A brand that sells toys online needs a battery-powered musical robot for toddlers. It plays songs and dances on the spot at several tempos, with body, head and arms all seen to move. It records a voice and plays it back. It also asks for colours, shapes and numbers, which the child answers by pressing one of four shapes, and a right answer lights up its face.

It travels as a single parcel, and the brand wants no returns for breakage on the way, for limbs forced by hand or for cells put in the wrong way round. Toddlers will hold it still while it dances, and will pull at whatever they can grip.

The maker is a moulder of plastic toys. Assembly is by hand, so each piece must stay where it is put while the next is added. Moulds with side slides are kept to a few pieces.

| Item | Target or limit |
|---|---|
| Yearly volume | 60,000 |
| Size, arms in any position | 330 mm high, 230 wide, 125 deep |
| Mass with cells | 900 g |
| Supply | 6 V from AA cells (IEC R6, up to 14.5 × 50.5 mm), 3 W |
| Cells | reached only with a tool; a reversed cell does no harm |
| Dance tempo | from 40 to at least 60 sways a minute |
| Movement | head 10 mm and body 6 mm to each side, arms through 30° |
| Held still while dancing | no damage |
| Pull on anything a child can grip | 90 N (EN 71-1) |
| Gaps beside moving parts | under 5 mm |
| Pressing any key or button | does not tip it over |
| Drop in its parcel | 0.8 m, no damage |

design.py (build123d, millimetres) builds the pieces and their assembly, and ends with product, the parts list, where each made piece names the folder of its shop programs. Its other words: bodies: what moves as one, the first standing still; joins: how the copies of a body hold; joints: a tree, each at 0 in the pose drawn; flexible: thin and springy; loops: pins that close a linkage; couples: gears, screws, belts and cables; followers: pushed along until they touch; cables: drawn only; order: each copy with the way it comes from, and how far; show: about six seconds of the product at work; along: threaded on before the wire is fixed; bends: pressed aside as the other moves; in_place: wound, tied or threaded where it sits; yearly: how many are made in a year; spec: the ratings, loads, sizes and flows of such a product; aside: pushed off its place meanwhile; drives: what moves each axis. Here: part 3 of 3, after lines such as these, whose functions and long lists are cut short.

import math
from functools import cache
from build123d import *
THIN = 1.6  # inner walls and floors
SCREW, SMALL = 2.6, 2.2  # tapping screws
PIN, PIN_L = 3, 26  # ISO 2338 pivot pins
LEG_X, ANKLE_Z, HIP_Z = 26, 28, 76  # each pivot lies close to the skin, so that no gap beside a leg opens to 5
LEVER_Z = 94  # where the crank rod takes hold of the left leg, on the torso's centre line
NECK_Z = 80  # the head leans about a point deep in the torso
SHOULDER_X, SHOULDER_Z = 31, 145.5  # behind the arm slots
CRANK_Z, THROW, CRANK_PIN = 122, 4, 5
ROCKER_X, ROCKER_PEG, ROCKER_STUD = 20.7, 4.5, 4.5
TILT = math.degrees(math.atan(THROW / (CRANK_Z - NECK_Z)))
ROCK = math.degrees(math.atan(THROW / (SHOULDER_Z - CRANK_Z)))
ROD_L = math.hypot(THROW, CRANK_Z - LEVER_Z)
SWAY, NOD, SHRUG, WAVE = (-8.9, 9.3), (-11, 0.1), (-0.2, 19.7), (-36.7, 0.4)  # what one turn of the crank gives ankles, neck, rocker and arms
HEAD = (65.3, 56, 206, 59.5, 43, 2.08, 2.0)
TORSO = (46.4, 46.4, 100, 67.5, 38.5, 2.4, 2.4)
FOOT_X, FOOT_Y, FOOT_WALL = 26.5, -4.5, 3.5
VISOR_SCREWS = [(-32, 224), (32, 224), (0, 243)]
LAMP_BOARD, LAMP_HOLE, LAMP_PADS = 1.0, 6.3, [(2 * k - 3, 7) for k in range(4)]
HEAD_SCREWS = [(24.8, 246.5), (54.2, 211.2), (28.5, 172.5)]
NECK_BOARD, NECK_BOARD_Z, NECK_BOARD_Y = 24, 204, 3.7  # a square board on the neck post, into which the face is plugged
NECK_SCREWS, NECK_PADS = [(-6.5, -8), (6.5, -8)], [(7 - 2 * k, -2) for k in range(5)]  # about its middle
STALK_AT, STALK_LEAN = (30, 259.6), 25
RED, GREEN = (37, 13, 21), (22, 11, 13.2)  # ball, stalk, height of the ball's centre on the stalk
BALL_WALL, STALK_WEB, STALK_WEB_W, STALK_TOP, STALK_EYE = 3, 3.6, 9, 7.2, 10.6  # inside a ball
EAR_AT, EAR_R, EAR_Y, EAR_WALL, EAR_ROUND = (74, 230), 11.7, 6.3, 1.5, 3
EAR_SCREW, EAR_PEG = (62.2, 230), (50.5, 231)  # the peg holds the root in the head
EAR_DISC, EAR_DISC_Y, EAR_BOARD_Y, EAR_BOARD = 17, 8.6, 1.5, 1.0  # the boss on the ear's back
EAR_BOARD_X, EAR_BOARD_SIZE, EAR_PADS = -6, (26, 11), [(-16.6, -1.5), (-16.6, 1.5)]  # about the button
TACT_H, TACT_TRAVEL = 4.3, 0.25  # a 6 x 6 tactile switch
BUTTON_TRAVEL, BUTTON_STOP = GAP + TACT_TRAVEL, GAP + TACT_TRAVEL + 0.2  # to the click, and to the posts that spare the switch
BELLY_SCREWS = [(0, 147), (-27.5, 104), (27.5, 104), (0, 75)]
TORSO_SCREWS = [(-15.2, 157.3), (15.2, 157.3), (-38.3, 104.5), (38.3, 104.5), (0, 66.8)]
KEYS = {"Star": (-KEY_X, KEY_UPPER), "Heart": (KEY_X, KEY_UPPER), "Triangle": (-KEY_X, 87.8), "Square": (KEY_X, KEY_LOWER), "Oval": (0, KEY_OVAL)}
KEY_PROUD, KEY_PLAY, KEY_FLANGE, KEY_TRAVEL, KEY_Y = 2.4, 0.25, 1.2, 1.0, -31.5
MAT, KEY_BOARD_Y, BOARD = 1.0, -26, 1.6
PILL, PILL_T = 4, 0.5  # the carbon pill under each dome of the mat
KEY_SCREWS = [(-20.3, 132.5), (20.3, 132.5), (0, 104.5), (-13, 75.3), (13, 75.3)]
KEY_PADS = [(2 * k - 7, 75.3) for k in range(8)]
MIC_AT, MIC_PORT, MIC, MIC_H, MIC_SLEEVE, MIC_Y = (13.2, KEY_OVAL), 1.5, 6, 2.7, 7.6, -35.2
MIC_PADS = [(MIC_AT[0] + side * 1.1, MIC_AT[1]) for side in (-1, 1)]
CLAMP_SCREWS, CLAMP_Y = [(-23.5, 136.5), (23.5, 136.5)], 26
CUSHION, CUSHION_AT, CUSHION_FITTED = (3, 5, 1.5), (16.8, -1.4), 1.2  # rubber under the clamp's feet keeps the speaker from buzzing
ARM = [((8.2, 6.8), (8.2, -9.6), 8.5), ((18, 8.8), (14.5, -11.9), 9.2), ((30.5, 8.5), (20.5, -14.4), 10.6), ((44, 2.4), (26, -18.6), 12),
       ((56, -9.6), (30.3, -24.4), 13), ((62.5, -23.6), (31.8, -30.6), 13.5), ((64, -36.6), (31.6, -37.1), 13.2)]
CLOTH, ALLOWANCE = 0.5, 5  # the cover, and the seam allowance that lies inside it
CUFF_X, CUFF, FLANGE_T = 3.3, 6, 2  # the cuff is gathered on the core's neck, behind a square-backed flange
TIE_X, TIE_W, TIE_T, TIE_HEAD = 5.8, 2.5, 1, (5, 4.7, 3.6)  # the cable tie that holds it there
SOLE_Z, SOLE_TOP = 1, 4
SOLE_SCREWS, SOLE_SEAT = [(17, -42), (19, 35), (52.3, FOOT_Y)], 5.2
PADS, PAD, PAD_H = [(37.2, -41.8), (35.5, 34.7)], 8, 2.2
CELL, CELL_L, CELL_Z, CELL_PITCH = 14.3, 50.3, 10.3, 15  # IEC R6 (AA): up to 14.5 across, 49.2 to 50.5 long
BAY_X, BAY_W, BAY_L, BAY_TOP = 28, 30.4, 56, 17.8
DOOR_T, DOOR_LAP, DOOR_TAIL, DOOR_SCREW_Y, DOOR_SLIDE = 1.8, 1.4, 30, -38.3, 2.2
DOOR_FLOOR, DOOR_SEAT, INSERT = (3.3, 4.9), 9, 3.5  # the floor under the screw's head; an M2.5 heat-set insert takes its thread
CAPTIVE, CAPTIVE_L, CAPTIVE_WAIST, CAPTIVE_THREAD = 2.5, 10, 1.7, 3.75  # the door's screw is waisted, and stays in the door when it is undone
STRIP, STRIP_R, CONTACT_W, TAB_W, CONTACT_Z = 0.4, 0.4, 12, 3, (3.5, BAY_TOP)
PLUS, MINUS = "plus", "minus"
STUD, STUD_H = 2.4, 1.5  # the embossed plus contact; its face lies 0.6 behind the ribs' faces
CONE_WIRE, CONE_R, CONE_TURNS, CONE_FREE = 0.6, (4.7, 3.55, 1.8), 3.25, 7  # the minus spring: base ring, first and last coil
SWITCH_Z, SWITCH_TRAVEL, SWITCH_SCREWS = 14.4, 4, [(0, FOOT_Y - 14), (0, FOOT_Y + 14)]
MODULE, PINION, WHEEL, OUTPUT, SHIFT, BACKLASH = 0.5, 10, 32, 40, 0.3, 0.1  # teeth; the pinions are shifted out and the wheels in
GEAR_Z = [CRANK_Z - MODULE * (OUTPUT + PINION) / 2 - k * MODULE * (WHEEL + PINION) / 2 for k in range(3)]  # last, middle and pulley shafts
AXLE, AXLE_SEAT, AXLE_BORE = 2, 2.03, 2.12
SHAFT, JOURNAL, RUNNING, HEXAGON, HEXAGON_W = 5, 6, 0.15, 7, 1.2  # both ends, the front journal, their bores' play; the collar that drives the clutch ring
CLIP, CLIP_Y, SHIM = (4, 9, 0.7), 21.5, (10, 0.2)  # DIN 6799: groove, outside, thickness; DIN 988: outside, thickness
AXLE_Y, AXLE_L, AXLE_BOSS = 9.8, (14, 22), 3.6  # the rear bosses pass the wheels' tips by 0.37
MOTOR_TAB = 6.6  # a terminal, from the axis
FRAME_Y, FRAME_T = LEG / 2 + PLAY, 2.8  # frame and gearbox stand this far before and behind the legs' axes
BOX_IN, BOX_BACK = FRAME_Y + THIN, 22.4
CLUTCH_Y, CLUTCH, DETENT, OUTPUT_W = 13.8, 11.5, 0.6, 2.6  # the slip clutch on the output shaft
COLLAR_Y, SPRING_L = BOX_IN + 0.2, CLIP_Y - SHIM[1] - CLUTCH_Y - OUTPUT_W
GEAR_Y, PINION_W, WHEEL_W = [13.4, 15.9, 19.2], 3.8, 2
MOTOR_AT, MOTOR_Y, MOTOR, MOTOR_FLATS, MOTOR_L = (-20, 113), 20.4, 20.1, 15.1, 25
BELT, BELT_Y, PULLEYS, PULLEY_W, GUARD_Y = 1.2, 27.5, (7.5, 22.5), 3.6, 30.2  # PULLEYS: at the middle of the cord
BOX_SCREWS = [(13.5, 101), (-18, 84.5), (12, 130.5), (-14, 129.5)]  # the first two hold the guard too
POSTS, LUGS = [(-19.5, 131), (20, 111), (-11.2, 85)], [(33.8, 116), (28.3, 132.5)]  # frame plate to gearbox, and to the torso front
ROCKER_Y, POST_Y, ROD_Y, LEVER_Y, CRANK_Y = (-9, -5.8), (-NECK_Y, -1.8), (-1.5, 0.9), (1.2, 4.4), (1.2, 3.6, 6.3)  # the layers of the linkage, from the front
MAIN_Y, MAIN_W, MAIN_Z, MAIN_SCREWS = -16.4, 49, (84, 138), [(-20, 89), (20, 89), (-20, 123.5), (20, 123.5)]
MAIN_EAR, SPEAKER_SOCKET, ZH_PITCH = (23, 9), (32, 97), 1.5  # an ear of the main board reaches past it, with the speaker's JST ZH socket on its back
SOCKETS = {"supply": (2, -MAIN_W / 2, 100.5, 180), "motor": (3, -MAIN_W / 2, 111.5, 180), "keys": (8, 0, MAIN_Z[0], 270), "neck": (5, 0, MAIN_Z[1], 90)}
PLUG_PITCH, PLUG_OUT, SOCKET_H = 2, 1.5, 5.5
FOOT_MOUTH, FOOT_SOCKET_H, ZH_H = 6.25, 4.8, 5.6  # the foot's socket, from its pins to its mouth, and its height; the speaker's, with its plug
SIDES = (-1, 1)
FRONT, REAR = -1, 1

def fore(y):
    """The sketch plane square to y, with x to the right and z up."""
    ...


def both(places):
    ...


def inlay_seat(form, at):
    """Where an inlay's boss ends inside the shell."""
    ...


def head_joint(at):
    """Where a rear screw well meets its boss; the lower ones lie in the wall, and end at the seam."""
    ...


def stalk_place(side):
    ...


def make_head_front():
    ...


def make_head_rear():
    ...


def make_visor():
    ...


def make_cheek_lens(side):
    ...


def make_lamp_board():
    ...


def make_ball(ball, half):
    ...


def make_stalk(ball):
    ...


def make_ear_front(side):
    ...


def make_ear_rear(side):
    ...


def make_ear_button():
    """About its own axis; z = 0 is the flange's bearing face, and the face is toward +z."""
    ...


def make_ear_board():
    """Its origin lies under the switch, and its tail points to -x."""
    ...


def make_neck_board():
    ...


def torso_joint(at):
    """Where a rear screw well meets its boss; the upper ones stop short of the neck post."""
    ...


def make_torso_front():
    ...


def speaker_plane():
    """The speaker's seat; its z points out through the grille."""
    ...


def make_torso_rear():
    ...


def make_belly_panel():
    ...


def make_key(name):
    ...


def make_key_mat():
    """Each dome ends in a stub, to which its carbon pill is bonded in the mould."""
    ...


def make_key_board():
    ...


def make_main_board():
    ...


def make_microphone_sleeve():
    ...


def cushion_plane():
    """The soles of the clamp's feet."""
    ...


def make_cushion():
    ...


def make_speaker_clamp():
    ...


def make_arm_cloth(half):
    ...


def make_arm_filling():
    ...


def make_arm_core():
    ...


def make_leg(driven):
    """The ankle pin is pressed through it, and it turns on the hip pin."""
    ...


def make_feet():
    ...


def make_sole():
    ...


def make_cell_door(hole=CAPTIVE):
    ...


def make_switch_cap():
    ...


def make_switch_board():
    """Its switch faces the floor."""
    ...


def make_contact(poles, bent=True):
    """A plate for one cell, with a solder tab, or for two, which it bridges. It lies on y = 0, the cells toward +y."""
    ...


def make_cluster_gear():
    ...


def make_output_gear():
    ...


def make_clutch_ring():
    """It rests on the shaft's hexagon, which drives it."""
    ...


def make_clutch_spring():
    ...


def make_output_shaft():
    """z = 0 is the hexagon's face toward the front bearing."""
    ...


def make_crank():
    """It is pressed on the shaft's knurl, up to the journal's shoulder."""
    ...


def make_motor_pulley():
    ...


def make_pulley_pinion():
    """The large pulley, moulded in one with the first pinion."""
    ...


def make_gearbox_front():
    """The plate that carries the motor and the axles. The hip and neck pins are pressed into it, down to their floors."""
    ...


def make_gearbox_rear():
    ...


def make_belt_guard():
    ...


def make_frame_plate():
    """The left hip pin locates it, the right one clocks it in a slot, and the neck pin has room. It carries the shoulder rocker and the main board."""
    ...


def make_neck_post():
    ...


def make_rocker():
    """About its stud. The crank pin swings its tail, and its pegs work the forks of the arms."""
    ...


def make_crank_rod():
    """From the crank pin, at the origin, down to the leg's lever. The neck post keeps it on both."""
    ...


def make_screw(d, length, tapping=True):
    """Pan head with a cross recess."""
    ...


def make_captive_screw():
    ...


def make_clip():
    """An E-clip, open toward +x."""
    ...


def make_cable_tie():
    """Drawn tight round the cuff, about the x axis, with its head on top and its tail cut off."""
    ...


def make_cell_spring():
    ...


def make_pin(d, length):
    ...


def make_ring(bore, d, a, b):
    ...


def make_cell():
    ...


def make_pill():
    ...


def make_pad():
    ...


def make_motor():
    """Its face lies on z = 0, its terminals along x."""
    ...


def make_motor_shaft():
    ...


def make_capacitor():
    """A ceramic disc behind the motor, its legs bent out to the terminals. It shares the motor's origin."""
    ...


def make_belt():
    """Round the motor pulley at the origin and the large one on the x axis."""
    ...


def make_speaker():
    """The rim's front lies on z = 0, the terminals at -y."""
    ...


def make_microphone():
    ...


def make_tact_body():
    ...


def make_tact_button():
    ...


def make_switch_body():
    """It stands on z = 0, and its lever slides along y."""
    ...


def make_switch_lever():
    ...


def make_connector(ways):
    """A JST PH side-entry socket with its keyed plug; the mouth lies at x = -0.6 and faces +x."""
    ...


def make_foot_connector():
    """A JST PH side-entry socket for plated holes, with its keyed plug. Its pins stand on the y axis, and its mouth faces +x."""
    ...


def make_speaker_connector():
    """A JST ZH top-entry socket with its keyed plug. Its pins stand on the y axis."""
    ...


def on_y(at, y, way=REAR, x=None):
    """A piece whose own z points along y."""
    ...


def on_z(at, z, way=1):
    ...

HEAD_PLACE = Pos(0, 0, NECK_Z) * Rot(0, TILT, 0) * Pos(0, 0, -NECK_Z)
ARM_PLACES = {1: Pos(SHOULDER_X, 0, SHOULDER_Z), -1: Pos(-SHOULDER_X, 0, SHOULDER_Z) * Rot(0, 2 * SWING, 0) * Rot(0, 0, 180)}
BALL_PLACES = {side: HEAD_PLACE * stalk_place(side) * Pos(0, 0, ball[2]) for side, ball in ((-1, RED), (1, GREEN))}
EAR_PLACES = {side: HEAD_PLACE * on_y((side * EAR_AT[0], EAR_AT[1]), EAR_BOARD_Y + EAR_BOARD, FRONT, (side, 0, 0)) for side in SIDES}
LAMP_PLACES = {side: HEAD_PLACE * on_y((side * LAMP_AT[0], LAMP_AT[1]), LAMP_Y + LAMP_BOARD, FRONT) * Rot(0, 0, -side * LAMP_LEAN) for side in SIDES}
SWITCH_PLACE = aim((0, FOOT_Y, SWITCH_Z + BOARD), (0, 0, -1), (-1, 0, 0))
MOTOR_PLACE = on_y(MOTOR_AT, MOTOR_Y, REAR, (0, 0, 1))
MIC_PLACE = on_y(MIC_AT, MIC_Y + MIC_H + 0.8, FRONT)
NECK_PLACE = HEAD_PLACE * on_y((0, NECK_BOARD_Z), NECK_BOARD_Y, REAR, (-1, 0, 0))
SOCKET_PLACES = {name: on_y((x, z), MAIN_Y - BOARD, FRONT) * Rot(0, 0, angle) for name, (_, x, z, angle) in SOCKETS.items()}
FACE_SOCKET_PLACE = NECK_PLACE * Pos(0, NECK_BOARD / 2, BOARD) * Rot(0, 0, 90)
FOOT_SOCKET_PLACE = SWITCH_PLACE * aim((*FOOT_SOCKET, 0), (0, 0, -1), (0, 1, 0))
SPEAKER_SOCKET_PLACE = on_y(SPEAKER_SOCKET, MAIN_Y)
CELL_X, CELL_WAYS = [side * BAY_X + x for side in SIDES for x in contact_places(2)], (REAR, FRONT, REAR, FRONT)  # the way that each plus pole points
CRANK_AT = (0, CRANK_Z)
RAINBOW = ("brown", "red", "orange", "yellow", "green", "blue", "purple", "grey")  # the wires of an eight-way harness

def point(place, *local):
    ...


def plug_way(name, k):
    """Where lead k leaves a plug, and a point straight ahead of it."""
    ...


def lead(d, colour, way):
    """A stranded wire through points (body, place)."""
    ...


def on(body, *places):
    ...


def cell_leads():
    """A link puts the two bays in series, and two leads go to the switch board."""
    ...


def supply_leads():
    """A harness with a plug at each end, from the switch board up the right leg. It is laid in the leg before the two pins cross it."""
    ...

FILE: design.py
def torso_leads():
    """Motor, microphone, and the speaker's lead, whose loop lets the back lie beside the chest while it is plugged in."""
    ways = ([(-26, -7.8, 115), (-29.5, -7.9, 108.3), (-31.5, -11.2, 105.3), (-33.3, -15.5, 107), (-31.5, -19.5, 110.5)],
            [(-25.5, -7.8, 104.2), (-29, -11.2, 103), (-31.8, -15.8, 104.6), (-30.8, -19.5, 108.3)])
    for k, (colour, way) in enumerate(zip(("red", "blue"), ways)):
        tab = (MOTOR_AT[0] - 1, MOTOR_Y - MOTOR_L - 2.6, MOTOR_AT[1] + (1 - 2 * k) * MOTOR_TAB)
        yield lead(1.0, colour, on("torso", tab, *way) + plug_way("motor", 1 + k)[::-1])
    loop = [(-7, 31.5, 122), (-14, 34, 114), (-6, 36.5, 108), (8, 35.5, 111), (19, 28, 121), (27, 20, 123), (31, 17, 115), (28, 22, 104), (24, 27, 94),
            (24, 24, 86), (30, 15, 89), (32, 5, 96)]
    for k in range(2):
        tab = point(speaker_plane().location, 3.2 * k - 1.6, -11.2, -4.1)
        plug = [point(SPEAKER_SOCKET_PLACE, 0, ZH_PITCH * (k - 0.5), ZH_H + out) for out in (4, 0)]
        yield lead(0.8, "white", on("torso", tab, *[(x - 0.6 * k, y - 0.6 * k, z - 0.6 * k) for x, y, z in loop], *plug))
    for (x, z), colour in zip(MIC_PADS, ("red", "black")):
        yield lead(0.8, colour, on("torso", point(MIC_PLACE, x - MIC_AT[0], 0, -0.2), (x, KEY_BOARD_Y - 2.5, z), (x, KEY_BOARD_Y, z)))


def key_leads():
    """A ribbon over 100 long, so that it is plugged in with the chest held clear. Its loop is stowed beside the boards."""
    loop = [(19, 0, 75.5), (26, -0.8, 80), (30.3, -2.8, 88), (32, -4.3, 97), (32.6, -4.3, 105), (31.6, -4.3, 108), (29, -4.3, 109), (26.4, -4.3, 108),
            (25.4, -4.3, 105), (26, -4.3, 96), (25.6, -3.2, 86), (20, -0.8, 80.2), (12, 0, 78)]
    for k, ((x, z), colour) in enumerate(zip(KEY_PADS, RAINBOW)):
        y, rear = -15.6 - 0.8 * k, KEY_BOARD_Y + BOARD
        out = [(x, rear, z), (x, max(y - 3, rear + 0.2), z), (x + 3, y, z - 0.3)]
        back = [(x + 3, (y + MAIN_Y - BOARD - SOCKET_H / 2) / 2, 78)]
        yield lead(0.8, colour, on("torso", *out, *[(u, y + v, w) for u, v, w in loop], *back) + plug_way("keys", k)[::-1])


def head(side, *places):
    return on("head", *(point(HEAD_PLACE, side * x, y, z) for x, y, z in places))


def neck_leads():
    """From the main board up the neck post's channel to the neck board."""
    for k, (colour, (u, v)) in enumerate(zip(RAINBOW, NECK_PADS)):
        plug, y, x = plug_way("neck", k), 0.9 * k - 2.6, 0.9 * k - 1.8
        way = plug + on("torso", (0.7 * plug[0][1][0], -20, 147), (1.5 - x, -15, 153))
        way += head(1, (-x, -5.5, 157), (-x, -1.5, 161.5), (0, y, 167), (x, -3, 172.5), (x - 1, -6.6, 177), (x - 5, -7, 183), (x - 6.5, -5.5, 190),
                    (-u, -3.8, NECK_BOARD_Z + v - 4))
        yield lead(0.8, colour, way + on("head", *(point(NECK_PLACE, u, v, out) for out in (-2.5, 0))))


def face_leads():
    """From the neck board; on each side three go to the lamp and one to the ear, and a link takes 3.3 V from lamp to ear."""
    def to_lamp(side, pad):
        u, v = LAMP_PADS[pad]
        return on("head", point(LAMP_PLACES[side], u - side * 3, v, -6 + 0.9 * pad), point(LAMP_PLACES[side], u, v, 0))

    def to_ear(side, pad):
        dz = side * (pad - 0.5)
        way = head(side, (37, -0.5, 224 + dz), (43, 0, 226 + dz), (49, 0, 226 + dz), (54.5, -1, 228 + 3 * dz))
        return way + on("head", point(EAR_PLACES[side], *EAR_PADS[pad], EAR_BOARD))

    for k, colour in enumerate(RAINBOW):
        side, rank = (-1 if k < 4 else 1), min(k, 7 - k)
        way = plug_way("face", k) + head(side, (11 - 1.5 * rank, 7.5, 226 + rank), (19, 6, 226 + 1.2 * rank))
        way += head(side, (27 + rank, 3, 216 + rank), (33 + rank, -1, 206 + rank)) + to_lamp(side, rank) if rank < 3 else to_ear(side, 1)
        yield lead(0.8, colour, way)
    for side in SIDES:
        yield lead(0.8, "brown", to_lamp(side, 3)[::-1] + head(side, (38, -5, 208), (34, -2, 218)) + to_ear(side, 0))


if __name__ == "__main__":
    screw, long_screw, small_screw, short_screw = make_screw(SCREW, 10), make_screw(SCREW, 12), make_screw(SMALL, 8), make_screw(SMALL, 6.5)
    pin, button, cloth = make_pin(PIN, PIN_L), make_ear_button(), {half: make_arm_cloth(half) for half in SIDES}
    pad, cell, door, cell_spring = make_pad(), make_cell(), make_cell_door(), make_cell_spring()
    plus, minus, bridge = make_contact([PLUS]), make_contact([MINUS]), make_contact([MINUS, PLUS])
    door_screw, insert, gear, axle = make_captive_screw(), make_ring(CAPTIVE, INSERT, -4, 0), make_cluster_gear(), make_pin(AXLE, AXLE_L[0])
    core, filling, ear_board, lamp_board = make_arm_core(), make_arm_filling(), make_ear_board(), make_lamp_board()
    tact_body, tact_button, plugs = make_tact_body(), make_tact_button(), {name: make_connector(row[0]) for name, row in SOCKETS.items()}
    cushion, tie, pill, door_screws = make_cushion(), make_cable_tie(), make_pill(), both([(BAY_X, DOOR_SCREW_Y)])
    assembly = Compound(children=[
        make_sole(),  # Sole-1
        make_feet(),  # Feet-1
        *[on_z(at, SOLE_SEAT - THIN, -1) * screw for at in both(SOLE_SCREWS)],  # Sole screw
        *[on_z(at, PAD_H) * pad for at in both(PADS)],  # Sole pad
        *[Pos(side * BAY_X, 0, 0) * door for side in SIDES],  # Cell door
        *[on_z(at, DOOR_FLOOR[0], -1) * door_screw for at in door_screws],  # Door screw
        *[on_z(at, DOOR_SEAT, -1) * insert for at in door_screws],  # Door insert
        *[on_y((x, CELL_Z), FOOT_Y + way * (BAY_L / 2 - STRIP - STUD_H - CELL_L), way) * cell for x, way in zip(CELL_X, CELL_WAYS)],  # Cell
        *[Pos(x, FOOT_Y + BAY_L / 2, 0) * Rot(0, 0, 180) * plus for x in CELL_X[::2]],  # Cell contact
        *[Pos(x, FOOT_Y + BAY_L / 2, 0) * Rot(0, 0, 180) * minus for x in CELL_X[1::2]],  # Minus contact
        *[Pos(side * BAY_X, FOOT_Y - BAY_L / 2, 0) * bridge for side in SIDES],  # Bridge contact
        *[on_y((x, CELL_Z), FOOT_Y - way * (BAY_L / 2 - STRIP), way) * cell_spring for x, way in zip(CELL_X, CELL_WAYS)],  # Cell spring
        SWITCH_PLACE * make_switch_board(),  # Switch board-1
        FOOT_SOCKET_PLACE * make_foot_connector(),  # Foot connector-1
        SWITCH_PLACE * Pos(0, 0, BOARD) * make_switch_body(),  # Power switch-1
        SWITCH_PLACE * Pos(0, SWITCH_TRAVEL / 2, BOARD) * make_switch_lever(),  # Power switch lever-1
        Pos(0, FOOT_Y + SWITCH_TRAVEL / 2, 0) * make_switch_cap(),  # Switch cap-1
        *[on_z(at, SWITCH_Z + BOARD) * small_screw for at in SWITCH_SCREWS],  # Switch screw
        Pos(-LEG_X, 0, 0) * make_leg(False),  # Right leg-1
        Pos(LEG_X, 0, 0) * make_leg(True),  # Left leg-1
        *[on_y(at, -PIN_L / 2) * pin for at in both([(LEG_X, ANKLE_Z)])],  # Ankle pin
        *[on_y(at, -PIN_L / 2) * pin for at in both([(LEG_X, HIP_Z)])],  # Hip pin
        on_y((0, NECK_Z), -PIN_L / 2) * pin,  # Neck pin-1
        *[on_y(at, -PIN_L / 2) * pin for at in both([(SHOULDER_X, SHOULDER_Z)])],  # Shoulder pin
        make_frame_plate(),  # Frame plate-1
        make_gearbox_front(),  # Gearbox front-1
        make_gearbox_rear(),  # Gearbox rear-1
        make_belt_guard(),  # Belt guard-1
        *[on_y(at, BOX_BACK + THIN) * screw for at in BOX_SCREWS[2:]],  # Gearbox screw
        *[on_y(at, BOX_BACK + 2 * THIN) * long_screw for at in BOX_SCREWS[:2]],  # Guard screw
        *[on_y(at, -FRAME_Y - FRAME_T, FRONT) * screw for at in POSTS],  # Frame screw
        *[on_y(at, -FRAME_Y) * screw for at in both(LUGS)],  # Lug screw
        MOTOR_PLACE * make_motor(),  # Motor-1
        MOTOR_PLACE * make_motor_shaft(),  # Motor shaft-1
        MOTOR_PLACE * make_capacitor(),  # Motor capacitor-1
        on_y(MOTOR_AT, BELT_Y) * make_motor_pulley(),  # Motor pulley-1
        on_y(MOTOR_AT, BELT_Y, REAR, (-MOTOR_AT[0], 0, GEAR_Z[2] - MOTOR_AT[1])) * make_belt(),  # Belt-1
        on_y((0, GEAR_Z[2]), BELT_Y) * make_pulley_pinion(),  # Pulley pinion-1
        on_y((0, GEAR_Z[2]), AXLE_Y) * make_pin(AXLE, AXLE_L[1]),  # Pulley axle-1
        *[on_y((0, z), y) * gear for z, y in zip(GEAR_Z[:2], GEAR_Y)],  # Cluster gear
        *[on_y((0, z), AXLE_Y) * axle for z in GEAR_Z[:2]],  # Gear axle
        on_y(CRANK_AT, CLUTCH_Y) * make_output_gear(),  # Output gear-1
        on_y(CRANK_AT, CLUTCH_Y) * make_clutch_ring(),  # Clutch ring-1
        on_y(CRANK_AT, CLUTCH_Y + OUTPUT_W) * make_clutch_spring(),  # Clutch spring-1
        on_y(CRANK_AT, CLIP_Y) * make_ring(SHAFT + 0.06, SHIM[0], -SHIM[1], 0),  # Clutch shim-1
        on_y(CRANK_AT, CLIP_Y, REAR, (-1, 0, 0)) * make_clip(),  # Clutch clip-1
        on_y(CRANK_AT, COLLAR_Y) * make_output_shaft(),  # Output shaft-1
        on_y(CRANK_AT, CRANK_Y[0]) * make_crank(),  # Crank-1
        Pos(THROW, 0, CRANK_Z) * Rot(0, math.degrees(math.asin(THROW / ROD_L)), 0) * make_crank_rod(),  # Crank rod-1
        Pos(0, 0, SHOULDER_Z) * Rot(0, -ROCK, 0) * make_rocker(),  # Shoulder rocker-1
        HEAD_PLACE * make_neck_post(),  # Neck post-1
        NECK_PLACE * make_neck_board(),  # Neck board-1
        *[NECK_PLACE * on_z(at, BOARD) * short_screw for at in NECK_SCREWS],  # Neck board screw
        fore(MAIN_Y).location * make_main_board(),  # Main board-1
        *[on_y(at, MAIN_Y - BOARD, FRONT) * small_screw for at in MAIN_SCREWS],  # Main board screw
        SOCKET_PLACES["supply"] * plugs["supply"],  # Lead connector-1
        SOCKET_PLACES["motor"] * plugs["motor"],  # Motor connector-1
        SOCKET_PLACES["neck"] * plugs["neck"],  # Neck connector-1
        SPEAKER_SOCKET_PLACE * make_speaker_connector(),  # Speaker connector-1
        *[place * plugs["keys"] for place in (SOCKET_PLACES["keys"], FACE_SOCKET_PLACE)],  # Harness connector
        make_torso_front(),  # Torso front-1
        make_torso_rear(),  # Torso rear-1
        *[on_y(at, torso_joint(at) + THIN) * screw for at in TORSO_SCREWS],  # Torso screw
        make_belly_panel(),  # Belly panel-1
        *[on_y(at, inlay_seat(TORSO, at) + THIN) * small_screw for at in BELLY_SCREWS],  # Panel screw
        make_key("Star"),  # Star key-1
        make_key("Heart"),  # Heart key-1
        make_key("Triangle"),  # Triangle key-1
        make_key("Square"),  # Square key-1
        make_key("Oval"),  # Oval key-1
        make_key_mat(),  # Key mat-1
        *[on_y(at, KEY_BOARD_Y - KEY_TRAVEL, FRONT) * pill for at in KEYS.values()],  # Key pill
        fore(KEY_BOARD_Y + BOARD).location * make_key_board(),  # Key board-1
        *[on_y(at, KEY_BOARD_Y + BOARD) * small_screw for at in KEY_SCREWS],  # Key board screw
        MIC_PLACE * make_microphone(),  # Microphone-1
        MIC_PLACE * make_microphone_sleeve(),  # Microphone sleeve-1
        speaker_plane().location * make_speaker(),  # Speaker-1
        make_speaker_clamp(),  # Speaker clamp-1
        *[cushion_plane().location * Pos(*at) * cushion for at in both([CUSHION_AT])],  # Speaker cushion
        *[on_y(at, CLAMP_Y - THIN, FRONT) * short_screw for at in CLAMP_SCREWS],  # Clamp screw
        *[ARM_PLACES[side] * core for side in SIDES],  # Arm core
        *[ARM_PLACES[side] * filling for side in SIDES],  # Arm filling
        *[ARM_PLACES[side] * Pos(TIE_X, 0, 0) * tie for side in SIDES],  # Arm tie
        ARM_PLACES[-1] * cloth[REAR],  # Right arm front-1
        ARM_PLACES[-1] * cloth[FRONT],  # Right arm rear-1
        ARM_PLACES[1] * cloth[FRONT],  # Left arm front-1
        ARM_PLACES[1] * cloth[REAR],  # Left arm rear-1
        HEAD_PLACE * make_head_front(),  # Head front-1
        HEAD_PLACE * make_head_rear(),  # Head rear-1
        *[HEAD_PLACE * on_y(at, head_joint(at) + THIN) * screw for at in both(HEAD_SCREWS)],  # Head screw
        HEAD_PLACE * make_visor(),  # Visor-1
        *[HEAD_PLACE * on_y(at, inlay_seat(HEAD, at) + THIN) * small_screw for at in VISOR_SCREWS],  # Visor screw
        HEAD_PLACE * make_cheek_lens(-1),  # Right cheek lens-1
        HEAD_PLACE * make_cheek_lens(1),  # Left cheek lens-1
        *[LAMP_PLACES[side] * lamp_board for side in SIDES],  # Lamp board
        *[LAMP_PLACES[side] * on_z((0, -LAMP_HOLE), 0, -1) * small_screw for side in SIDES],  # Lamp screw
        HEAD_PLACE * stalk_place(-1) * make_stalk(RED),  # Thick stalk-1
        HEAD_PLACE * stalk_place(1) * make_stalk(GREEN),  # Thin stalk-1
        BALL_PLACES[-1] * make_ball(RED, FRONT),  # Red ball front-1
        BALL_PLACES[-1] * make_ball(RED, REAR),  # Red ball rear-1
        BALL_PLACES[1] * make_ball(GREEN, FRONT),  # Green ball front-1
        BALL_PLACES[1] * make_ball(GREEN, REAR),  # Green ball rear-1
        *[BALL_PLACES[side] * on_y((0, 0), STALK_WEB / 2 + 0.1 + THIN) * small_screw for side in SIDES],  # Ball screw
        HEAD_PLACE * make_ear_front(-1),  # Right ear front-1
        HEAD_PLACE * make_ear_rear(-1),  # Right ear rear-1
        HEAD_PLACE * make_ear_front(1),  # Left ear front-1
        HEAD_PLACE * make_ear_rear(1),  # Left ear rear-1
        *[HEAD_PLACE * on_y(at, EAR_BOARD_Y + EAR_BOARD + THIN) * small_screw for at in both([EAR_SCREW])],  # Ear screw
        HEAD_PLACE * on_y((-EAR_AT[0], EAR_AT[1]), EAR_WALL - EAR_Y, FRONT) * button,  # Right ear button-1
        HEAD_PLACE * on_y(EAR_AT, EAR_WALL - EAR_Y, FRONT) * button,  # Left ear button-1
        *[EAR_PLACES[side] * ear_board for side in SIDES],  # Ear board
        *[EAR_PLACES[side] * Pos(0, 0, EAR_BOARD) * tact_body for side in SIDES],  # Ear switch
        *[EAR_PLACES[side] * Pos(0, 0, EAR_BOARD) * tact_button for side in SIDES],  # Ear switch plunger
    ])


# ---- The product
def copies(name, count):
    return [f"{name}-{k + 1}" for k in range(count)]


def one(*names):
    return [f"{name}-1" for name in names]


def several(counts):
    return [copy for name, count in counts.items() for copy in copies(name, count)]


def made(folder, material, finish, **more):
    return {"folder": folder, "material": material, "finish": finish, **more}


def hinge(name, parent, body, at, span=None):
    return {"name": name, "type": "hinge", "on": parent, "moves": body, "at": [at[0], 0, at[1]], "axis": [0, 1, 0], **({"range": list(span)} if span else {})}


def put(names, way, travel=40):
    return {"put": [names] if isinstance(names, str) else names, "from": way, "travel": travel}


def first(name):
    return {"put": [name]}


BEHIND, AHEAD, ABOVE, BELOW = [0, 1, 0], [0, -1, 0], [0, 0, 1], [0, 0, -1]
WHITE, BLUE, YELLOW, SCARLET, LEAF_GREEN = "#f4f1f4 plastic", "#0b9fe0 plastic", "#fdd72a plastic", "#e3101f plastic", "#0c9444 plastic"
IVORY, ACETAL, GLASS_NYLON = "#e8e2cf plastic", "acetal (POM)", "PA6-GF30"
HANDS = {-1: "Right", 1: "Left"}
KEY_COLOURS = {"Star": YELLOW, "Heart": SCARLET, "Triangle": LEAF_GREEN, "Square": "#14328c plastic", "Oval": "#fb5a14 plastic"}
MOTOR_NAME = "small brushed DC motor 130, 6 V, 12500 rpm"
SWITCH_NAME, TACT_NAME = "slide switch SPDT, 12.7 x 6.9, 4 mm travel, lever 4, 3 A", "tactile switch 6 x 6 x 4.3, surface mount, 1 N at most"
RATIO = PULLEYS[1] / PULLEYS[0] * (WHEEL / PINION) ** 2 * OUTPUT / PINION
MAIN_PLUGS = one("Lead connector", "Motor connector", "Neck connector", "Harness connector")
SPRING_PLATES = ["Bridge contact-1", "Minus contact-1", "Bridge contact-2", "Minus contact-2"]  # the plate under each cell's spring
FEET_UP = {"Feet-1": [0, 0, 30]}
EFFICIENCY = 0.68  # a belt and three moulded stages
ROCKER_PEGS = {side: [side * ROCKER_X * math.cos(math.radians(ROCK)), 0, SHOULDER_Z + side * ROCKER_X * math.sin(math.radians(ROCK))] for side in SIDES}

TUG = 90  # N, the tension test of EN 71-1; it lasts ten seconds with the head or torso held, not for good with the feet held
PULLS = [{"on": f"{colour} ball front-1", "newtons": TUG, "at": point(BALL_PLACES[side], 0, 0, 0), "way": point(Rot(0, TILT + side * STALK_LEAN, 0), 0, 0, 1)}
         for side, colour in ((-1, "Red"), (1, "Green"))]
PULLS += [{"on": "Arm core-2", "newtons": TUG, "at": point(ARM_PLACES[1], ARM[0][0][0] + CLOTH + FLANGE_T, 0, 0), "way": [1, 0, 0]}]


def ear_steps(side):
    hand, k = HANDS[side], 1 + (side > 0)
    return [{"group": f"{hand} ear switch", "steps": [first(f"Ear board-{k}"), put([f"Ear switch-{k}", f"Ear switch plunger-{k}"], AHEAD, 10)]},
            {"group": f"{hand} ear", "steps": [first(f"{hand} ear front-1"), put(f"{hand} ear button-1", BEHIND, 20), put(f"@{hand} ear switch", BEHIND, 20),
                                               put(f"{hand} ear rear-1", BEHIND, 20), put(f"Ear screw-{k}", BEHIND, 20)]}]


def antenna_steps(colour, stalk, k):
    return {"group": f"{colour} antenna", "steps": [first(f"{colour} ball front-1"), put(f"{stalk} stalk-1", BEHIND, 20),
                                                    put(f"{colour} ball rear-1", BEHIND, 20), put(f"Ball screw-{k}", BEHIND, 25)]}


def arm_steps(side):
    """The cover is sewn and stuffed before the core goes in. Its open cuff is pulled over the core's flange, gathered on the neck and tied."""
    hand, k = HANDS[side], 1 + (side > 0)
    return [{"group": f"{hand} cover", "steps": [first(f"{hand} arm front-1"), put(f"Arm filling-{k}", BEHIND, 20), put(f"{hand} arm rear-1", BEHIND, 20)]},
            {"group": f"{hand} arm", "steps": [first(f"Arm core-{k}"), {"put": [f"@{hand} cover"], "along": f"Arm core-{k}"},
                                               {"put": [f"Arm tie-{k}"], "in_place": "tied"}]}]


product = {
    "name": "Dancing robot toy",
    "yearly": 60000,
    "pieces": {
        "Sole": made("sole", "ABS", BLUE),
        "Feet": made("feet", "ABS", BLUE),
        "Cell door": made("cell_door", "ABS", BLUE),
        "Switch cap": made("switch_cap", "ABS", WHITE),
        **{f"{name} contact": made(f"{name.lower()}_contact", "steel DC01", "nickel", set=True) for name in ("Cell", "Minus", "Bridge")},
        "Right leg": made("right_leg", "ABS", YELLOW),
        "Left leg": made("left_leg", "ABS", YELLOW),
        "Frame plate": made("frame_plate", "ABS", IVORY),
        "Gearbox front": made("gearbox_front", ACETAL, IVORY),
        "Gearbox rear": made("gearbox_rear", ACETAL, IVORY),
        "Belt guard": made("belt_guard", "ABS", IVORY),
        "Motor pulley": made("motor_pulley", "brass C360", "brass"),
        "Pulley pinion": made("pulley_pinion", "PA6", IVORY),
        "Cluster gear": made("cluster_gear", ACETAL, "white plastic"),
        "Output gear": made("output_gear", "PA6", IVORY),
        "Clutch ring": made("clutch_ring", ACETAL, "white plastic"),
        "Clutch spring": made("clutch_spring", "stainless steel 304", "stainless steel"),
        "Output shaft": made("output_shaft", "cold-heading steel C10C", "nickel"),
        "Crank": made("crank", "zinc", "zinc"),
        "Crank rod": made("crank_rod", ACETAL, "grey plastic"),
        "Shoulder rocker": made("shoulder_rocker", GLASS_NYLON, "grey plastic"),
        "Neck post": made("neck_post", GLASS_NYLON, WHITE),
        "Torso front": made("torso_front", "ABS", WHITE),
        "Torso rear": made("torso_rear", "ABS", WHITE),
        "Belly panel": made("belly_panel", "ABS", BLUE),
        **{f"{name} key": made(f"{name.lower()}_key", "ABS", colour) for name, colour in KEY_COLOURS.items()},
        "Key mat": made("key_mat", "silicone", "light grey rubber"),
        "Microphone sleeve": made("microphone_sleeve", "silicone", "black rubber"),
        "Speaker clamp": made("speaker_clamp", "ABS", IVORY),
        "Speaker cushion": made("speaker_cushion", "rubber", "black rubber"),
        "Arm core": made("arm_core", ACETAL, "white plastic"),
        "Right arm front": made("arm_cloth_b", "fabric", "#e8202e fabric"),
        "Right arm rear": made("arm_cloth_a", "fabric", "#e8202e fabric"),
        "Left arm front": made("arm_cloth_a", "fabric", "#2b5cc4 fabric"),
        "Left arm rear": made("arm_cloth_b", "fabric", "#2b5cc4 fabric"),
        "Head front": made("head_front", "ABS", WHITE),
        "Head rear": made("head_rear", "ABS", WHITE),
        "Visor": made("visor", "ABS", BLUE),
        **{f"{hand} cheek lens": made(f"{hand.lower()}_cheek_lens", "PC", "#ded6e4 plastic") for hand in HANDS.values()},  # milky, to spread the light
        "Thick stalk": made("thick_stalk", "ABS", YELLOW),
        "Thin stalk": made("thin_stalk", "ABS", YELLOW),
        **{f"{name} ball {half}": made(f"{name.lower()}_ball_{half}", "ABS", colour) for name, colour in (("Red", SCARLET), ("Green", LEAF_GREEN))
           for half in ("front", "rear")},
        **{f"{hand} ear {half}": made(f"{hand.lower()}_ear_{half}", "ABS", colour) for hand, colour in (("Right", LEAF_GREEN), ("Left", SCARLET))
           for half in ("front", "rear")},
        "Right ear button": made("ear_button", "ABS", LEAF_GREEN),
        "Left ear button": made("ear_button", "ABS", SCARLET),
        **{f"{name} board": made(f"{name.lower()}_board", "FR4", "green") for name in ("Main", "Key", "Switch", "Neck", "Ear", "Lamp")},
        **{f"{name} screw": {"bought": f"TAPPING {SCREW}x10"} for name in ("Sole", "Gearbox", "Frame", "Lug", "Torso", "Head")},
        **{f"{name} screw": {"bought": f"TAPPING {SMALL}x8"} for name in ("Switch", "Main board", "Panel", "Key board", "Visor", "Lamp", "Ball", "Ear")},
        **{f"{name} screw": {"bought": f"TAPPING {SMALL}x6.5"} for name in ("Neck board", "Clamp")},
        "Guard screw": {"bought": f"TAPPING {SCREW}x12"},
        "Door screw": {"bought": f"captive pan-head screw M{CAPTIVE} x {CAPTIVE_L}, waisted shank, cross recess", "material": "steel", "finish": "zinc steel",
                       "grams": 0.5, "threads": [{"male": True, "d": CAPTIVE, "pitch": 0.45, "from": [0, 0, CAPTIVE_THREAD - CAPTIVE_L], "to": [0, 0, -CAPTIVE_L]}]},
        "Door insert": {"bought": "INSERT M2.5x4"},
        "Clutch clip": {"bought": f"DIN6799 {CLIP[0]}"},
        "Clutch shim": {"bought": "shim ring 5 x 10 x 0.2, steel, DIN 988", "material": "steel", "finish": "steel", "grams": 0.09},
        "Cell spring": {"bought": f"conical battery spring for AA cells, nickel-plated music wire {CONE_WIRE}, base 10, free length {CONE_FREE}",
                        "material": "spring steel", "finish": "nickel", "grams": 0.18, "flexible": True},
        "Arm tie": {"bought": "cable tie 2.5 x 100, nylon, 80 N", "material": "pa66", "finish": "natural white nylon", "grams": 0.3, "flexible": True},
        "Arm filling": {"bought": "polyester fibre filling for soft toys", "material": "felt", "finish": "white felt", "grams": 2.6},
        "Key pill": {"bought": f"conductive carbon pill {PILL} x {PILL_T} for keypads, under 100 ohm", "material": "silicone", "finish": "black rubber", "grams": 0.008},
        **{f"{name} pin": {"bought": f"ISO2338 {PIN}x{PIN_L}"} for name in ("Ankle", "Hip", "Neck", "Shoulder")},
        "Gear axle": {"bought": f"ISO2338 {AXLE}x{AXLE_L[0]}"},
        "Pulley axle": {"bought": f"ISO2338 {AXLE}x{AXLE_L[1]}"},
        "Sole pad": {"bought": f"FOOT {PAD}x{PAD_H}"},
        "Cell": {"bought": "CELL AA", "grams": 23},
        "Motor": {"bought": MOTOR_NAME, "material": "steel", "finish": "zinc steel", "grams": 16.6},
        "Motor shaft": {"bought": MOTOR_NAME, "material": "steel", "finish": "steel", "grams": 0.27},
        "Motor capacitor": {"bought": "ceramic disc capacitor 100 nF, 50 V", "material": "ceramic", "finish": "#d9822b plastic", "grams": 0.1},
        "Belt": {"bought": "round rubber drive belt 1.2 mm, endless, 104 long", "material": "rubber", "finish": "black rubber", "grams": 0.15,
                 "flexible": True},
        "Speaker": {"bought": "toy loudspeaker 36 mm, 5.5 high, film cone, 8 ohm, 0.5 W", "material": "zinc steel", "finish": "zinc steel", "grams": 9},
        "Microphone": {"bought": "electret microphone 6 mm, 2.7 high, with two solder pads", "material": "aluminium", "finish": "aluminium", "grams": 0.25},
        "Power switch": {"bought": SWITCH_NAME, "material": "zinc steel", "finish": "zinc steel", "grams": 1.54},
        "Power switch lever": {"bought": SWITCH_NAME, "material": "pom", "finish": "black plastic", "grams": 0.3},
        "Ear switch": {"bought": TACT_NAME, "material": "pa6", "finish": "black plastic", "grams": 0.25},
        "Ear switch plunger": {"bought": TACT_NAME, "material": "pom", "finish": "grey plastic", "grams": 0.025},
        "Lead connector": {"bought": "JST PH 2-way side-entry socket with keyed plug, 2 A", "material": "pa6", "finish": "white plastic", "grams": 0.4},

        "Motor connector": {"bought": "JST PH 3-way side-entry socket with keyed plug, 2 A", "material": "pa6", "finish": "white plastic", "grams": 0.55},
        "Neck connector": {"bought": "JST PH 5-way side-entry socket with keyed plug, 2 A", "material": "pa6", "finish": "white plastic", "grams": 0.8},
        "Harness connector": {"bought": "JST PH 8-way side-entry socket with keyed plug, 2 A", "material": "pa6", "finish": "white plastic", "grams": 1.2},
        "Foot connector": {"bought": "JST PH 2-way side-entry through-hole socket with keyed plug, 2 A", "material": "pa6", "finish": "white plastic", "grams": 0.3},
        "Speaker connector": {"bought": "JST ZH 2-way top-entry socket with keyed plug, 1 A", "material": "pa6", "finish": "white plastic", "grams": 0.12},
    },
    "bodies": {
        "base": one("Sole", "Feet"),
        "right leg": ["Right leg-1", "Ankle pin-1"],
        "left leg": ["Left leg-1", "Ankle pin-2"],
        "torso": one("Frame plate", "Gearbox front", "Gearbox rear", "Belt guard", "Neck pin", "Motor", "Motor capacitor", "Belt", "Pulley axle",
                     "Main board", "Torso front", "Torso rear", "Belly panel", "Key mat", "Key board", "Microphone", "Microphone sleeve", "Speaker", "Speaker clamp")
        + several({"Hip pin": 2, "Shoulder pin": 2, "Gearbox screw": 2, "Guard screw": 2, "Frame screw": 3, "Lug screw": 4, "Gear axle": 2,
                   "Main board screw": 4, "Torso screw": 5, "Panel screw": 4, "Key board screw": 5, "Key pill": 5, "Clamp screw": 2, "Speaker cushion": 2})
        + MAIN_PLUGS + one("Speaker connector"),
        # The gear slips on the ring when it is forced
        "crank": one("Output shaft", "Crank", "Clutch ring", "Output gear", "Clutch spring", "Clutch shim", "Clutch clip"),
        "last gear": ["Cluster gear-1"],
        "middle gear": ["Cluster gear-2"],
        "pulley": one("Pulley pinion"),
        "rotor": one("Motor shaft", "Motor pulley"),
        "rod": one("Crank rod"),
        "rocker": one("Shoulder rocker"),
        "right arm": ["Arm core-1", "Arm filling-1", "Arm tie-1", *one("Right arm front", "Right arm rear")],
        "left arm": ["Arm core-2", "Arm filling-2", "Arm tie-2", *one("Left arm front", "Left arm rear")],
        "head": one("Neck post", "Head front", "Head rear", "Visor", "Right cheek lens", "Left cheek lens", "Thick stalk", "Thin stalk", "Red ball front",
                    "Red ball rear", "Green ball front", "Green ball rear", "Right ear front", "Right ear rear", "Left ear front", "Left ear rear")
        + several({"Head screw": 6, "Visor screw": 3, "Lamp board": 2, "Lamp screw": 2, "Ball screw": 2, "Ear screw": 2, "Ear board": 2, "Ear switch": 2})
        + ["Neck board-1", "Harness connector-2", *copies("Neck board screw", 2)],
        "right ear button": one("Right ear button"),
        "left ear button": one("Left ear button"),
        "right ear switch": ["Ear switch plunger-1"],
        "left ear switch": ["Ear switch plunger-2"],
        **{f"{name.lower()} key": one(f"{name} key") for name in KEYS},
        "power switch": one("Switch cap", "Power switch lever"),
    },
    "joins": [
        *[[copy, "Sole-1", "stake"] for copy in copies("Cell contact", 2) + SPRING_PLATES],  # their tabs are bent over
        *[[spring, plate, "crimp"] for spring, plate in zip(copies("Cell spring", 4), SPRING_PLATES)],
        *[[copy, "Sole-1", "press"] for copy in copies("Door insert", 2)],  # knurled, and melted in by a hot tip
        *[[copy, "Sole-1", "glue"] for copy in copies("Sole pad", 4)],
        *[[copy, "Speaker clamp-1", "glue"] for copy in copies("Speaker cushion", 2)],
        *[[copy, "Main board-1", "solder"] for copy in MAIN_PLUGS + one("Speaker connector")],
        ["Harness connector-2", "Neck board-1", "solder"],
        ["Foot connector-1", "Switch board-1", "solder"],
        *[[copy, "Key mat-1", "overmould"] for copy in copies("Key pill", 5)],
        *[[f"Ear switch-{k}", f"Ear board-{k}", "solder"] for k in (1, 2)],
        ["Power switch-1", "Switch board-1", "solder"],
        ["Motor capacitor-1", "Motor-1", "solder"],
        ["Motor pulley-1", "Motor shaft-1", "press"],
        ["Crank-1", "Output shaft-1", "press"],
        *[[pin, f"{hand} leg-1", "press"] for pin, hand in zip(copies("Ankle pin", 2), HANDS.values())],
        *[[pin, "Gearbox front-1", "press"] for pin in copies("Hip pin", 2) + one("Neck pin")],
        ["Microphone-1", "Microphone sleeve-1", "press"],
        ["Microphone sleeve-1", "Torso front-1", "press"],
        *[[f"{hand} arm front-1", f"{hand} arm rear-1", "sew"] for hand in HANDS.values()],
        *[[tie, f"{hand} arm {half}-1", "tie"] for tie, hand in zip(copies("Arm tie", 2), HANDS.values()) for half in ("front", "rear")],
    ],
    "joints": [
        hinge("right ankle", "base", "right leg", (-LEG_X, ANKLE_Z), SWAY),
        hinge("left ankle", "base", "left leg", (LEG_X, ANKLE_Z), SWAY),
        hinge("hips", "left leg", "torso", (LEG_X, HIP_Z), (-SWAY[1], -SWAY[0])),
        hinge("crank", "torso", "crank", CRANK_AT),
        hinge("rod", "crank", "rod", (THROW, CRANK_Z)),
        hinge("neck", "torso", "head", (0, NECK_Z), NOD),
        hinge("rocker", "torso", "rocker", (0, SHOULDER_Z), SHRUG),
        hinge("right shoulder", "torso", "right arm", (-SHOULDER_X, SHOULDER_Z), WAVE),
        hinge("left shoulder", "torso", "left arm", (SHOULDER_X, SHOULDER_Z), WAVE),
        hinge("last gear", "torso", "last gear", (0, GEAR_Z[0])),
        hinge("middle gear", "torso", "middle gear", (0, GEAR_Z[1])),
        hinge("pulley", "torso", "pulley", (0, GEAR_Z[2])),
        hinge("rotor", "torso", "rotor", MOTOR_AT),
        *[{"name": f"{name.lower()} key", "type": "slide", "on": "torso", "moves": f"{name.lower()} key", "at": [x, KEY_Y, z], "axis": BEHIND,
           "range": [0, KEY_TRAVEL]} for name, (x, z) in KEYS.items()],
        *[{"name": f"{hand.lower()} ear {part}", "type": "slide", "on": "head", "moves": f"{hand.lower()} ear {part}", "axis": BEHIND,
           "at": point(EAR_PLACES[side], 0, 0, EAR_BOARD + TACT_H), "range": [0, travel]}
          for side, hand in HANDS.items() for part, travel in (("button", BUTTON_TRAVEL), ("switch", TACT_TRAVEL))],
        {"name": "power switch", "type": "slide", "on": "base", "moves": "power switch", "at": [0, FOOT_Y, SOLE_TOP], "axis": AHEAD,
         "range": [0, SWITCH_TRAVEL]},
    ],
    "loops": [
        {"between": ["right leg", "torso"], "at": [-LEG_X, 0, HIP_Z], "axis": [0, 1, 0]},
        {"between": ["rod", "left leg"], "at": [0, sum(ROD_Y) / 2, LEVER_Z], "axis": [0, 1, 0]},
        {"between": ["head", "crank"], "type": "slot", "at": [THROW, sum(POST_Y) / 2, CRANK_Z], "axis": [0, 1, 0], "along": [THROW, 0, CRANK_Z - NECK_Z]},
        {"between": ["rocker", "crank"], "type": "slot", "at": [THROW, sum(ROCKER_Y) / 2, CRANK_Z], "axis": [0, 1, 0],
         "along": [THROW, 0, CRANK_Z - SHOULDER_Z]},
        *[{"between": [f"{hand.lower()} arm", "rocker"], "type": "slot", "at": ROCKER_PEGS[side], "axis": [0, 1, 0],
           "along": [ROCKER_PEGS[side][0] - side * SHOULDER_X, 0, ROCKER_PEGS[side][2] - SHOULDER_Z]}
          for side, hand in HANDS.items()],
    ],
    "couples": [
        {"follows": "last gear", "drive": "crank", "ratio": -OUTPUT / PINION, "between": ["Cluster gear-1", "Output gear-1"]},
        {"follows": "middle gear", "drive": "last gear", "ratio": -WHEEL / PINION, "between": ["Cluster gear-2", "Cluster gear-1"]},
        {"follows": "pulley", "drive": "middle gear", "ratio": -WHEEL / PINION, "between": ["Pulley pinion-1", "Cluster gear-2"]},
        {"follows": "rotor", "drive": "pulley", "between": ["Motor pulley-1", "Pulley pinion-1"], "belt": "Belt-1"},
    ],
    "followers": [{"joint": f"{hand.lower()} ear switch", "between": [f"Ear switch plunger-{k + 1}", f"{hand} ear button-1"], "toward": -1}
                  for k, hand in enumerate(HANDS.values())],
    # The motor gives 0.7 mN m at its best and 3.6 mN m stalled. The clutch lets go at 0.12 N m, before the belt slips or the motor stalls.
    "drives": [{"joint": "crank", "by": ["Motor-1", "Motor shaft-1"], "rated": round(0.0007 * RATIO * EFFICIENCY, 3), "peak": 0.12, "speed": 480,
                "brake": False}],
    "bends": [["Key mat-1", f"{name} key-1"] for name in KEYS],
    # Rail 6 V, 1.2 A at most: four AA cells, each of which touches only the right way round; resettable fuse and slide switch (switch board);
    #   supply harness up the right leg (PH 2-way at both ends); MOSFET Q3 against a reversed supply.
    #   Motor, 1 A stalled: its own 0.35 A resettable fuse, MOSFET Q1 with its diode, by the motor leads (PH 3-way). No brake, encoder, fan or stop button.
    # Rail 3.3 V, 0.3 A: regulator U1 on the main board, for controller, flash memory, preamplifier, amplifier and lamps.
    #   Speaker: amplifier U4, by the speaker leads (ZH 2-way). Five keys and microphone: controller inputs, by the key ribbon (PH 8-way).
    #   Two ear switches (controller inputs) and the cheeks' green and blue lamps (MOSFETs Q2, Q4): the neck harness (PH 5-way) up the neck post
    #   to the neck board, and the face's harness (PH 8-way) from there.
    "cables": [*cell_leads(), *supply_leads(), *torso_leads(), *key_leads(), *neck_leads(), *face_leads()],
    "order": [
        {"group": "switch", "steps": [first("Switch board-1"), put(["Power switch-1", "Power switch lever-1"], BELOW, 15), put("Foot connector-1", ABOVE, 10)]},
        *[{"group": f"contact {k + 1}", "steps": [first(plate), put(f"Cell spring-{k + 1}", [0, way, 0], 10)]}
          for k, (plate, way) in enumerate(zip(SPRING_PLATES, CELL_WAYS))],
        {"group": "sole", "steps": [
            first("Sole-1"), put(copies("Door insert", 2), BELOW, 15), put(copies("Cell contact", 2), BELOW, 30),
            *[put(f"@contact {k + 1}", BELOW, 30) for k in range(4)],
            put(copies("Sole pad", 4), BELOW, 10), put("Switch cap-1", ABOVE), put("@switch", ABOVE), put(copies("Switch screw", 2), ABOVE)]},
        {"group": "board", "steps": [first("Main board-1"), put(MAIN_PLUGS, AHEAD, 10), put("Speaker connector-1", BEHIND, 10)]},
        {"group": "neck board", "steps": [first("Neck board-1"), put("Harness connector-2", BEHIND, 10)]},
        {"group": "neck", "steps": [first("Neck post-1"), put("@neck board", BEHIND, 15), put(copies("Neck board screw", 2), BEHIND, 15)]},
        {"group": "motor", "steps": [{"put": ["Motor-1", "Motor shaft-1"]}]},
        {"group": "gearbox", "steps": [
            first("Gearbox front-1"), put(copies("Hip pin", 2) + one("Neck pin"), AHEAD), put("Output shaft-1", BEHIND), put("Crank-1", AHEAD),
            put(copies("Gear axle", 2) + ["Pulley axle-1"], BEHIND),
            *[put(name, BEHIND) for name in one("Clutch ring", "Output gear", "Cluster gear", "Clutch spring", "Clutch shim")],
            put("Clutch clip-1", [1, 0, 0], 20), put("Cluster gear-2", BEHIND), put("@motor", BEHIND), put("Gearbox rear-1", BEHIND),
            put(copies("Gearbox screw", 2), BEHIND), put("Motor pulley-1", BEHIND), put("Motor capacitor-1", AHEAD, 10), put("Pulley pinion-1", BEHIND),
            {"put": ["Belt-1"], "in_place": "wound"},  # stretched by 8% over both pulleys
            put("Belt guard-1", BEHIND), put(copies("Guard screw", 2), BEHIND)]},
        {"group": "microphone", "steps": [first("Microphone sleeve-1"), put("Microphone-1", BEHIND, 10)]},
        {"group": "mat", "steps": [first("Key mat-1"), put(copies("Key pill", 5), BEHIND, 10)]},
        {"group": "chest", "steps": [
            first("Torso front-1"), put("Belly panel-1", AHEAD), put(copies("Panel screw", 4), BEHIND, 50), put("@microphone", BEHIND, 50),
            put([f"{name} key-1" for name in KEYS], BEHIND, 60), put("@mat", BEHIND, 50), put("Key board-1", BEHIND, 50),
            put(copies("Key board screw", 5), BEHIND, 50)]},
        {"group": "clamp", "steps": [first("Speaker clamp-1"), put(copies("Speaker cushion", 2), BEHIND, 10)]},
        {"group": "back", "steps": [first("Torso rear-1"), put("Speaker-1", AHEAD, 50), put("@clamp", AHEAD, 50), put(copies("Clamp screw", 2), AHEAD, 50)]},
        *[step for side in SIDES for step in arm_steps(side)],
        *[step for side in SIDES for step in ear_steps(side)],
        antenna_steps("Red", "Thick", 1),
        antenna_steps("Green", "Thin", 2),
        {"group": "face", "steps": [
            first("Head front-1"), put("Visor-1", AHEAD), put(copies("Visor screw", 3), BEHIND, 60), put(one("Right cheek lens", "Left cheek lens"), AHEAD, 50),
            put(copies("Lamp board", 2), BEHIND), put(copies("Lamp screw", 2), BEHIND), put("@Right ear", BEHIND), put("@Left ear", BEHIND),
            put("@Red antenna", BEHIND), put("@Green antenna", BEHIND)]},
        # The gearbox lies on its back, and the linkage is laid on its pins piece by piece, in full view.
        first("@gearbox"),
        put("Right leg-1", AHEAD),  # with the supply harness in it
        put("Left leg-1", AHEAD),
        put("Crank rod-1", AHEAD),
        put("@neck", AHEAD),
        put("Shoulder rocker-1", AHEAD),
        put("Frame plate-1", AHEAD),
        put(copies("Frame screw", 3), AHEAD),
        put("@board", AHEAD),
        put(copies("Main board screw", 4), AHEAD),  # then the supply, motor and neck leads are plugged in
        # The feet are slid up the legs, so that the ankles are pinned and the sole is plugged in in the open.
        put("Feet-1", BELOW),
        {**put(copies("Ankle pin", 2), AHEAD, 30), "aside": FEET_UP},
        {**put("@sole", BELOW), "aside": FEET_UP},
        put(copies("Sole screw", 6), BELOW, 20),
        put("@chest", AHEAD, 60),  # its ribbon is plugged in first
        put(copies("Lug screw", 4), BEHIND, 60),
        put(copies("Shoulder pin", 2), BEHIND),
        put("@Right arm", BEHIND),
        put("@Left arm", BEHIND),
        put("@back", BEHIND, 60),  # its lead is plugged in first, from behind
        put(copies("Torso screw", 5), BEHIND, 60),
        put("@face", AHEAD, 70),  # then its harness is plugged into the neck board
        put("Head rear-1", BEHIND, 70),
        put(copies("Head screw", 6), BEHIND, 70),
        put(copies("Cell", 4), BELOW, 25),
        {"put": copies("Cell door", 2), "path": [[0, -DOOR_SLIDE, 0], [0, 0, -15]]},
        put(copies("Door screw", 2), BELOW, 15),  # through the door's tapped floor, for good, and on into the insert
    ],
    "show": [{"move": {"left ear button": BUTTON_TRAVEL}, "seconds": 0.3}, {"move": {"left ear button": 0}, "light": True, "seconds": 0.3},
             {"move": {"crank": 1440}, "seconds": 5, "steady": True}, {"move": {"star key": KEY_TRAVEL}, "seconds": 0.3},
             {"move": {"star key": 0}, "seconds": 0.3}],
    "spec": {"size": [208, 113, 300], "grams": 780, "volts": 6, "watts": 3, "loads": PULLS},
}
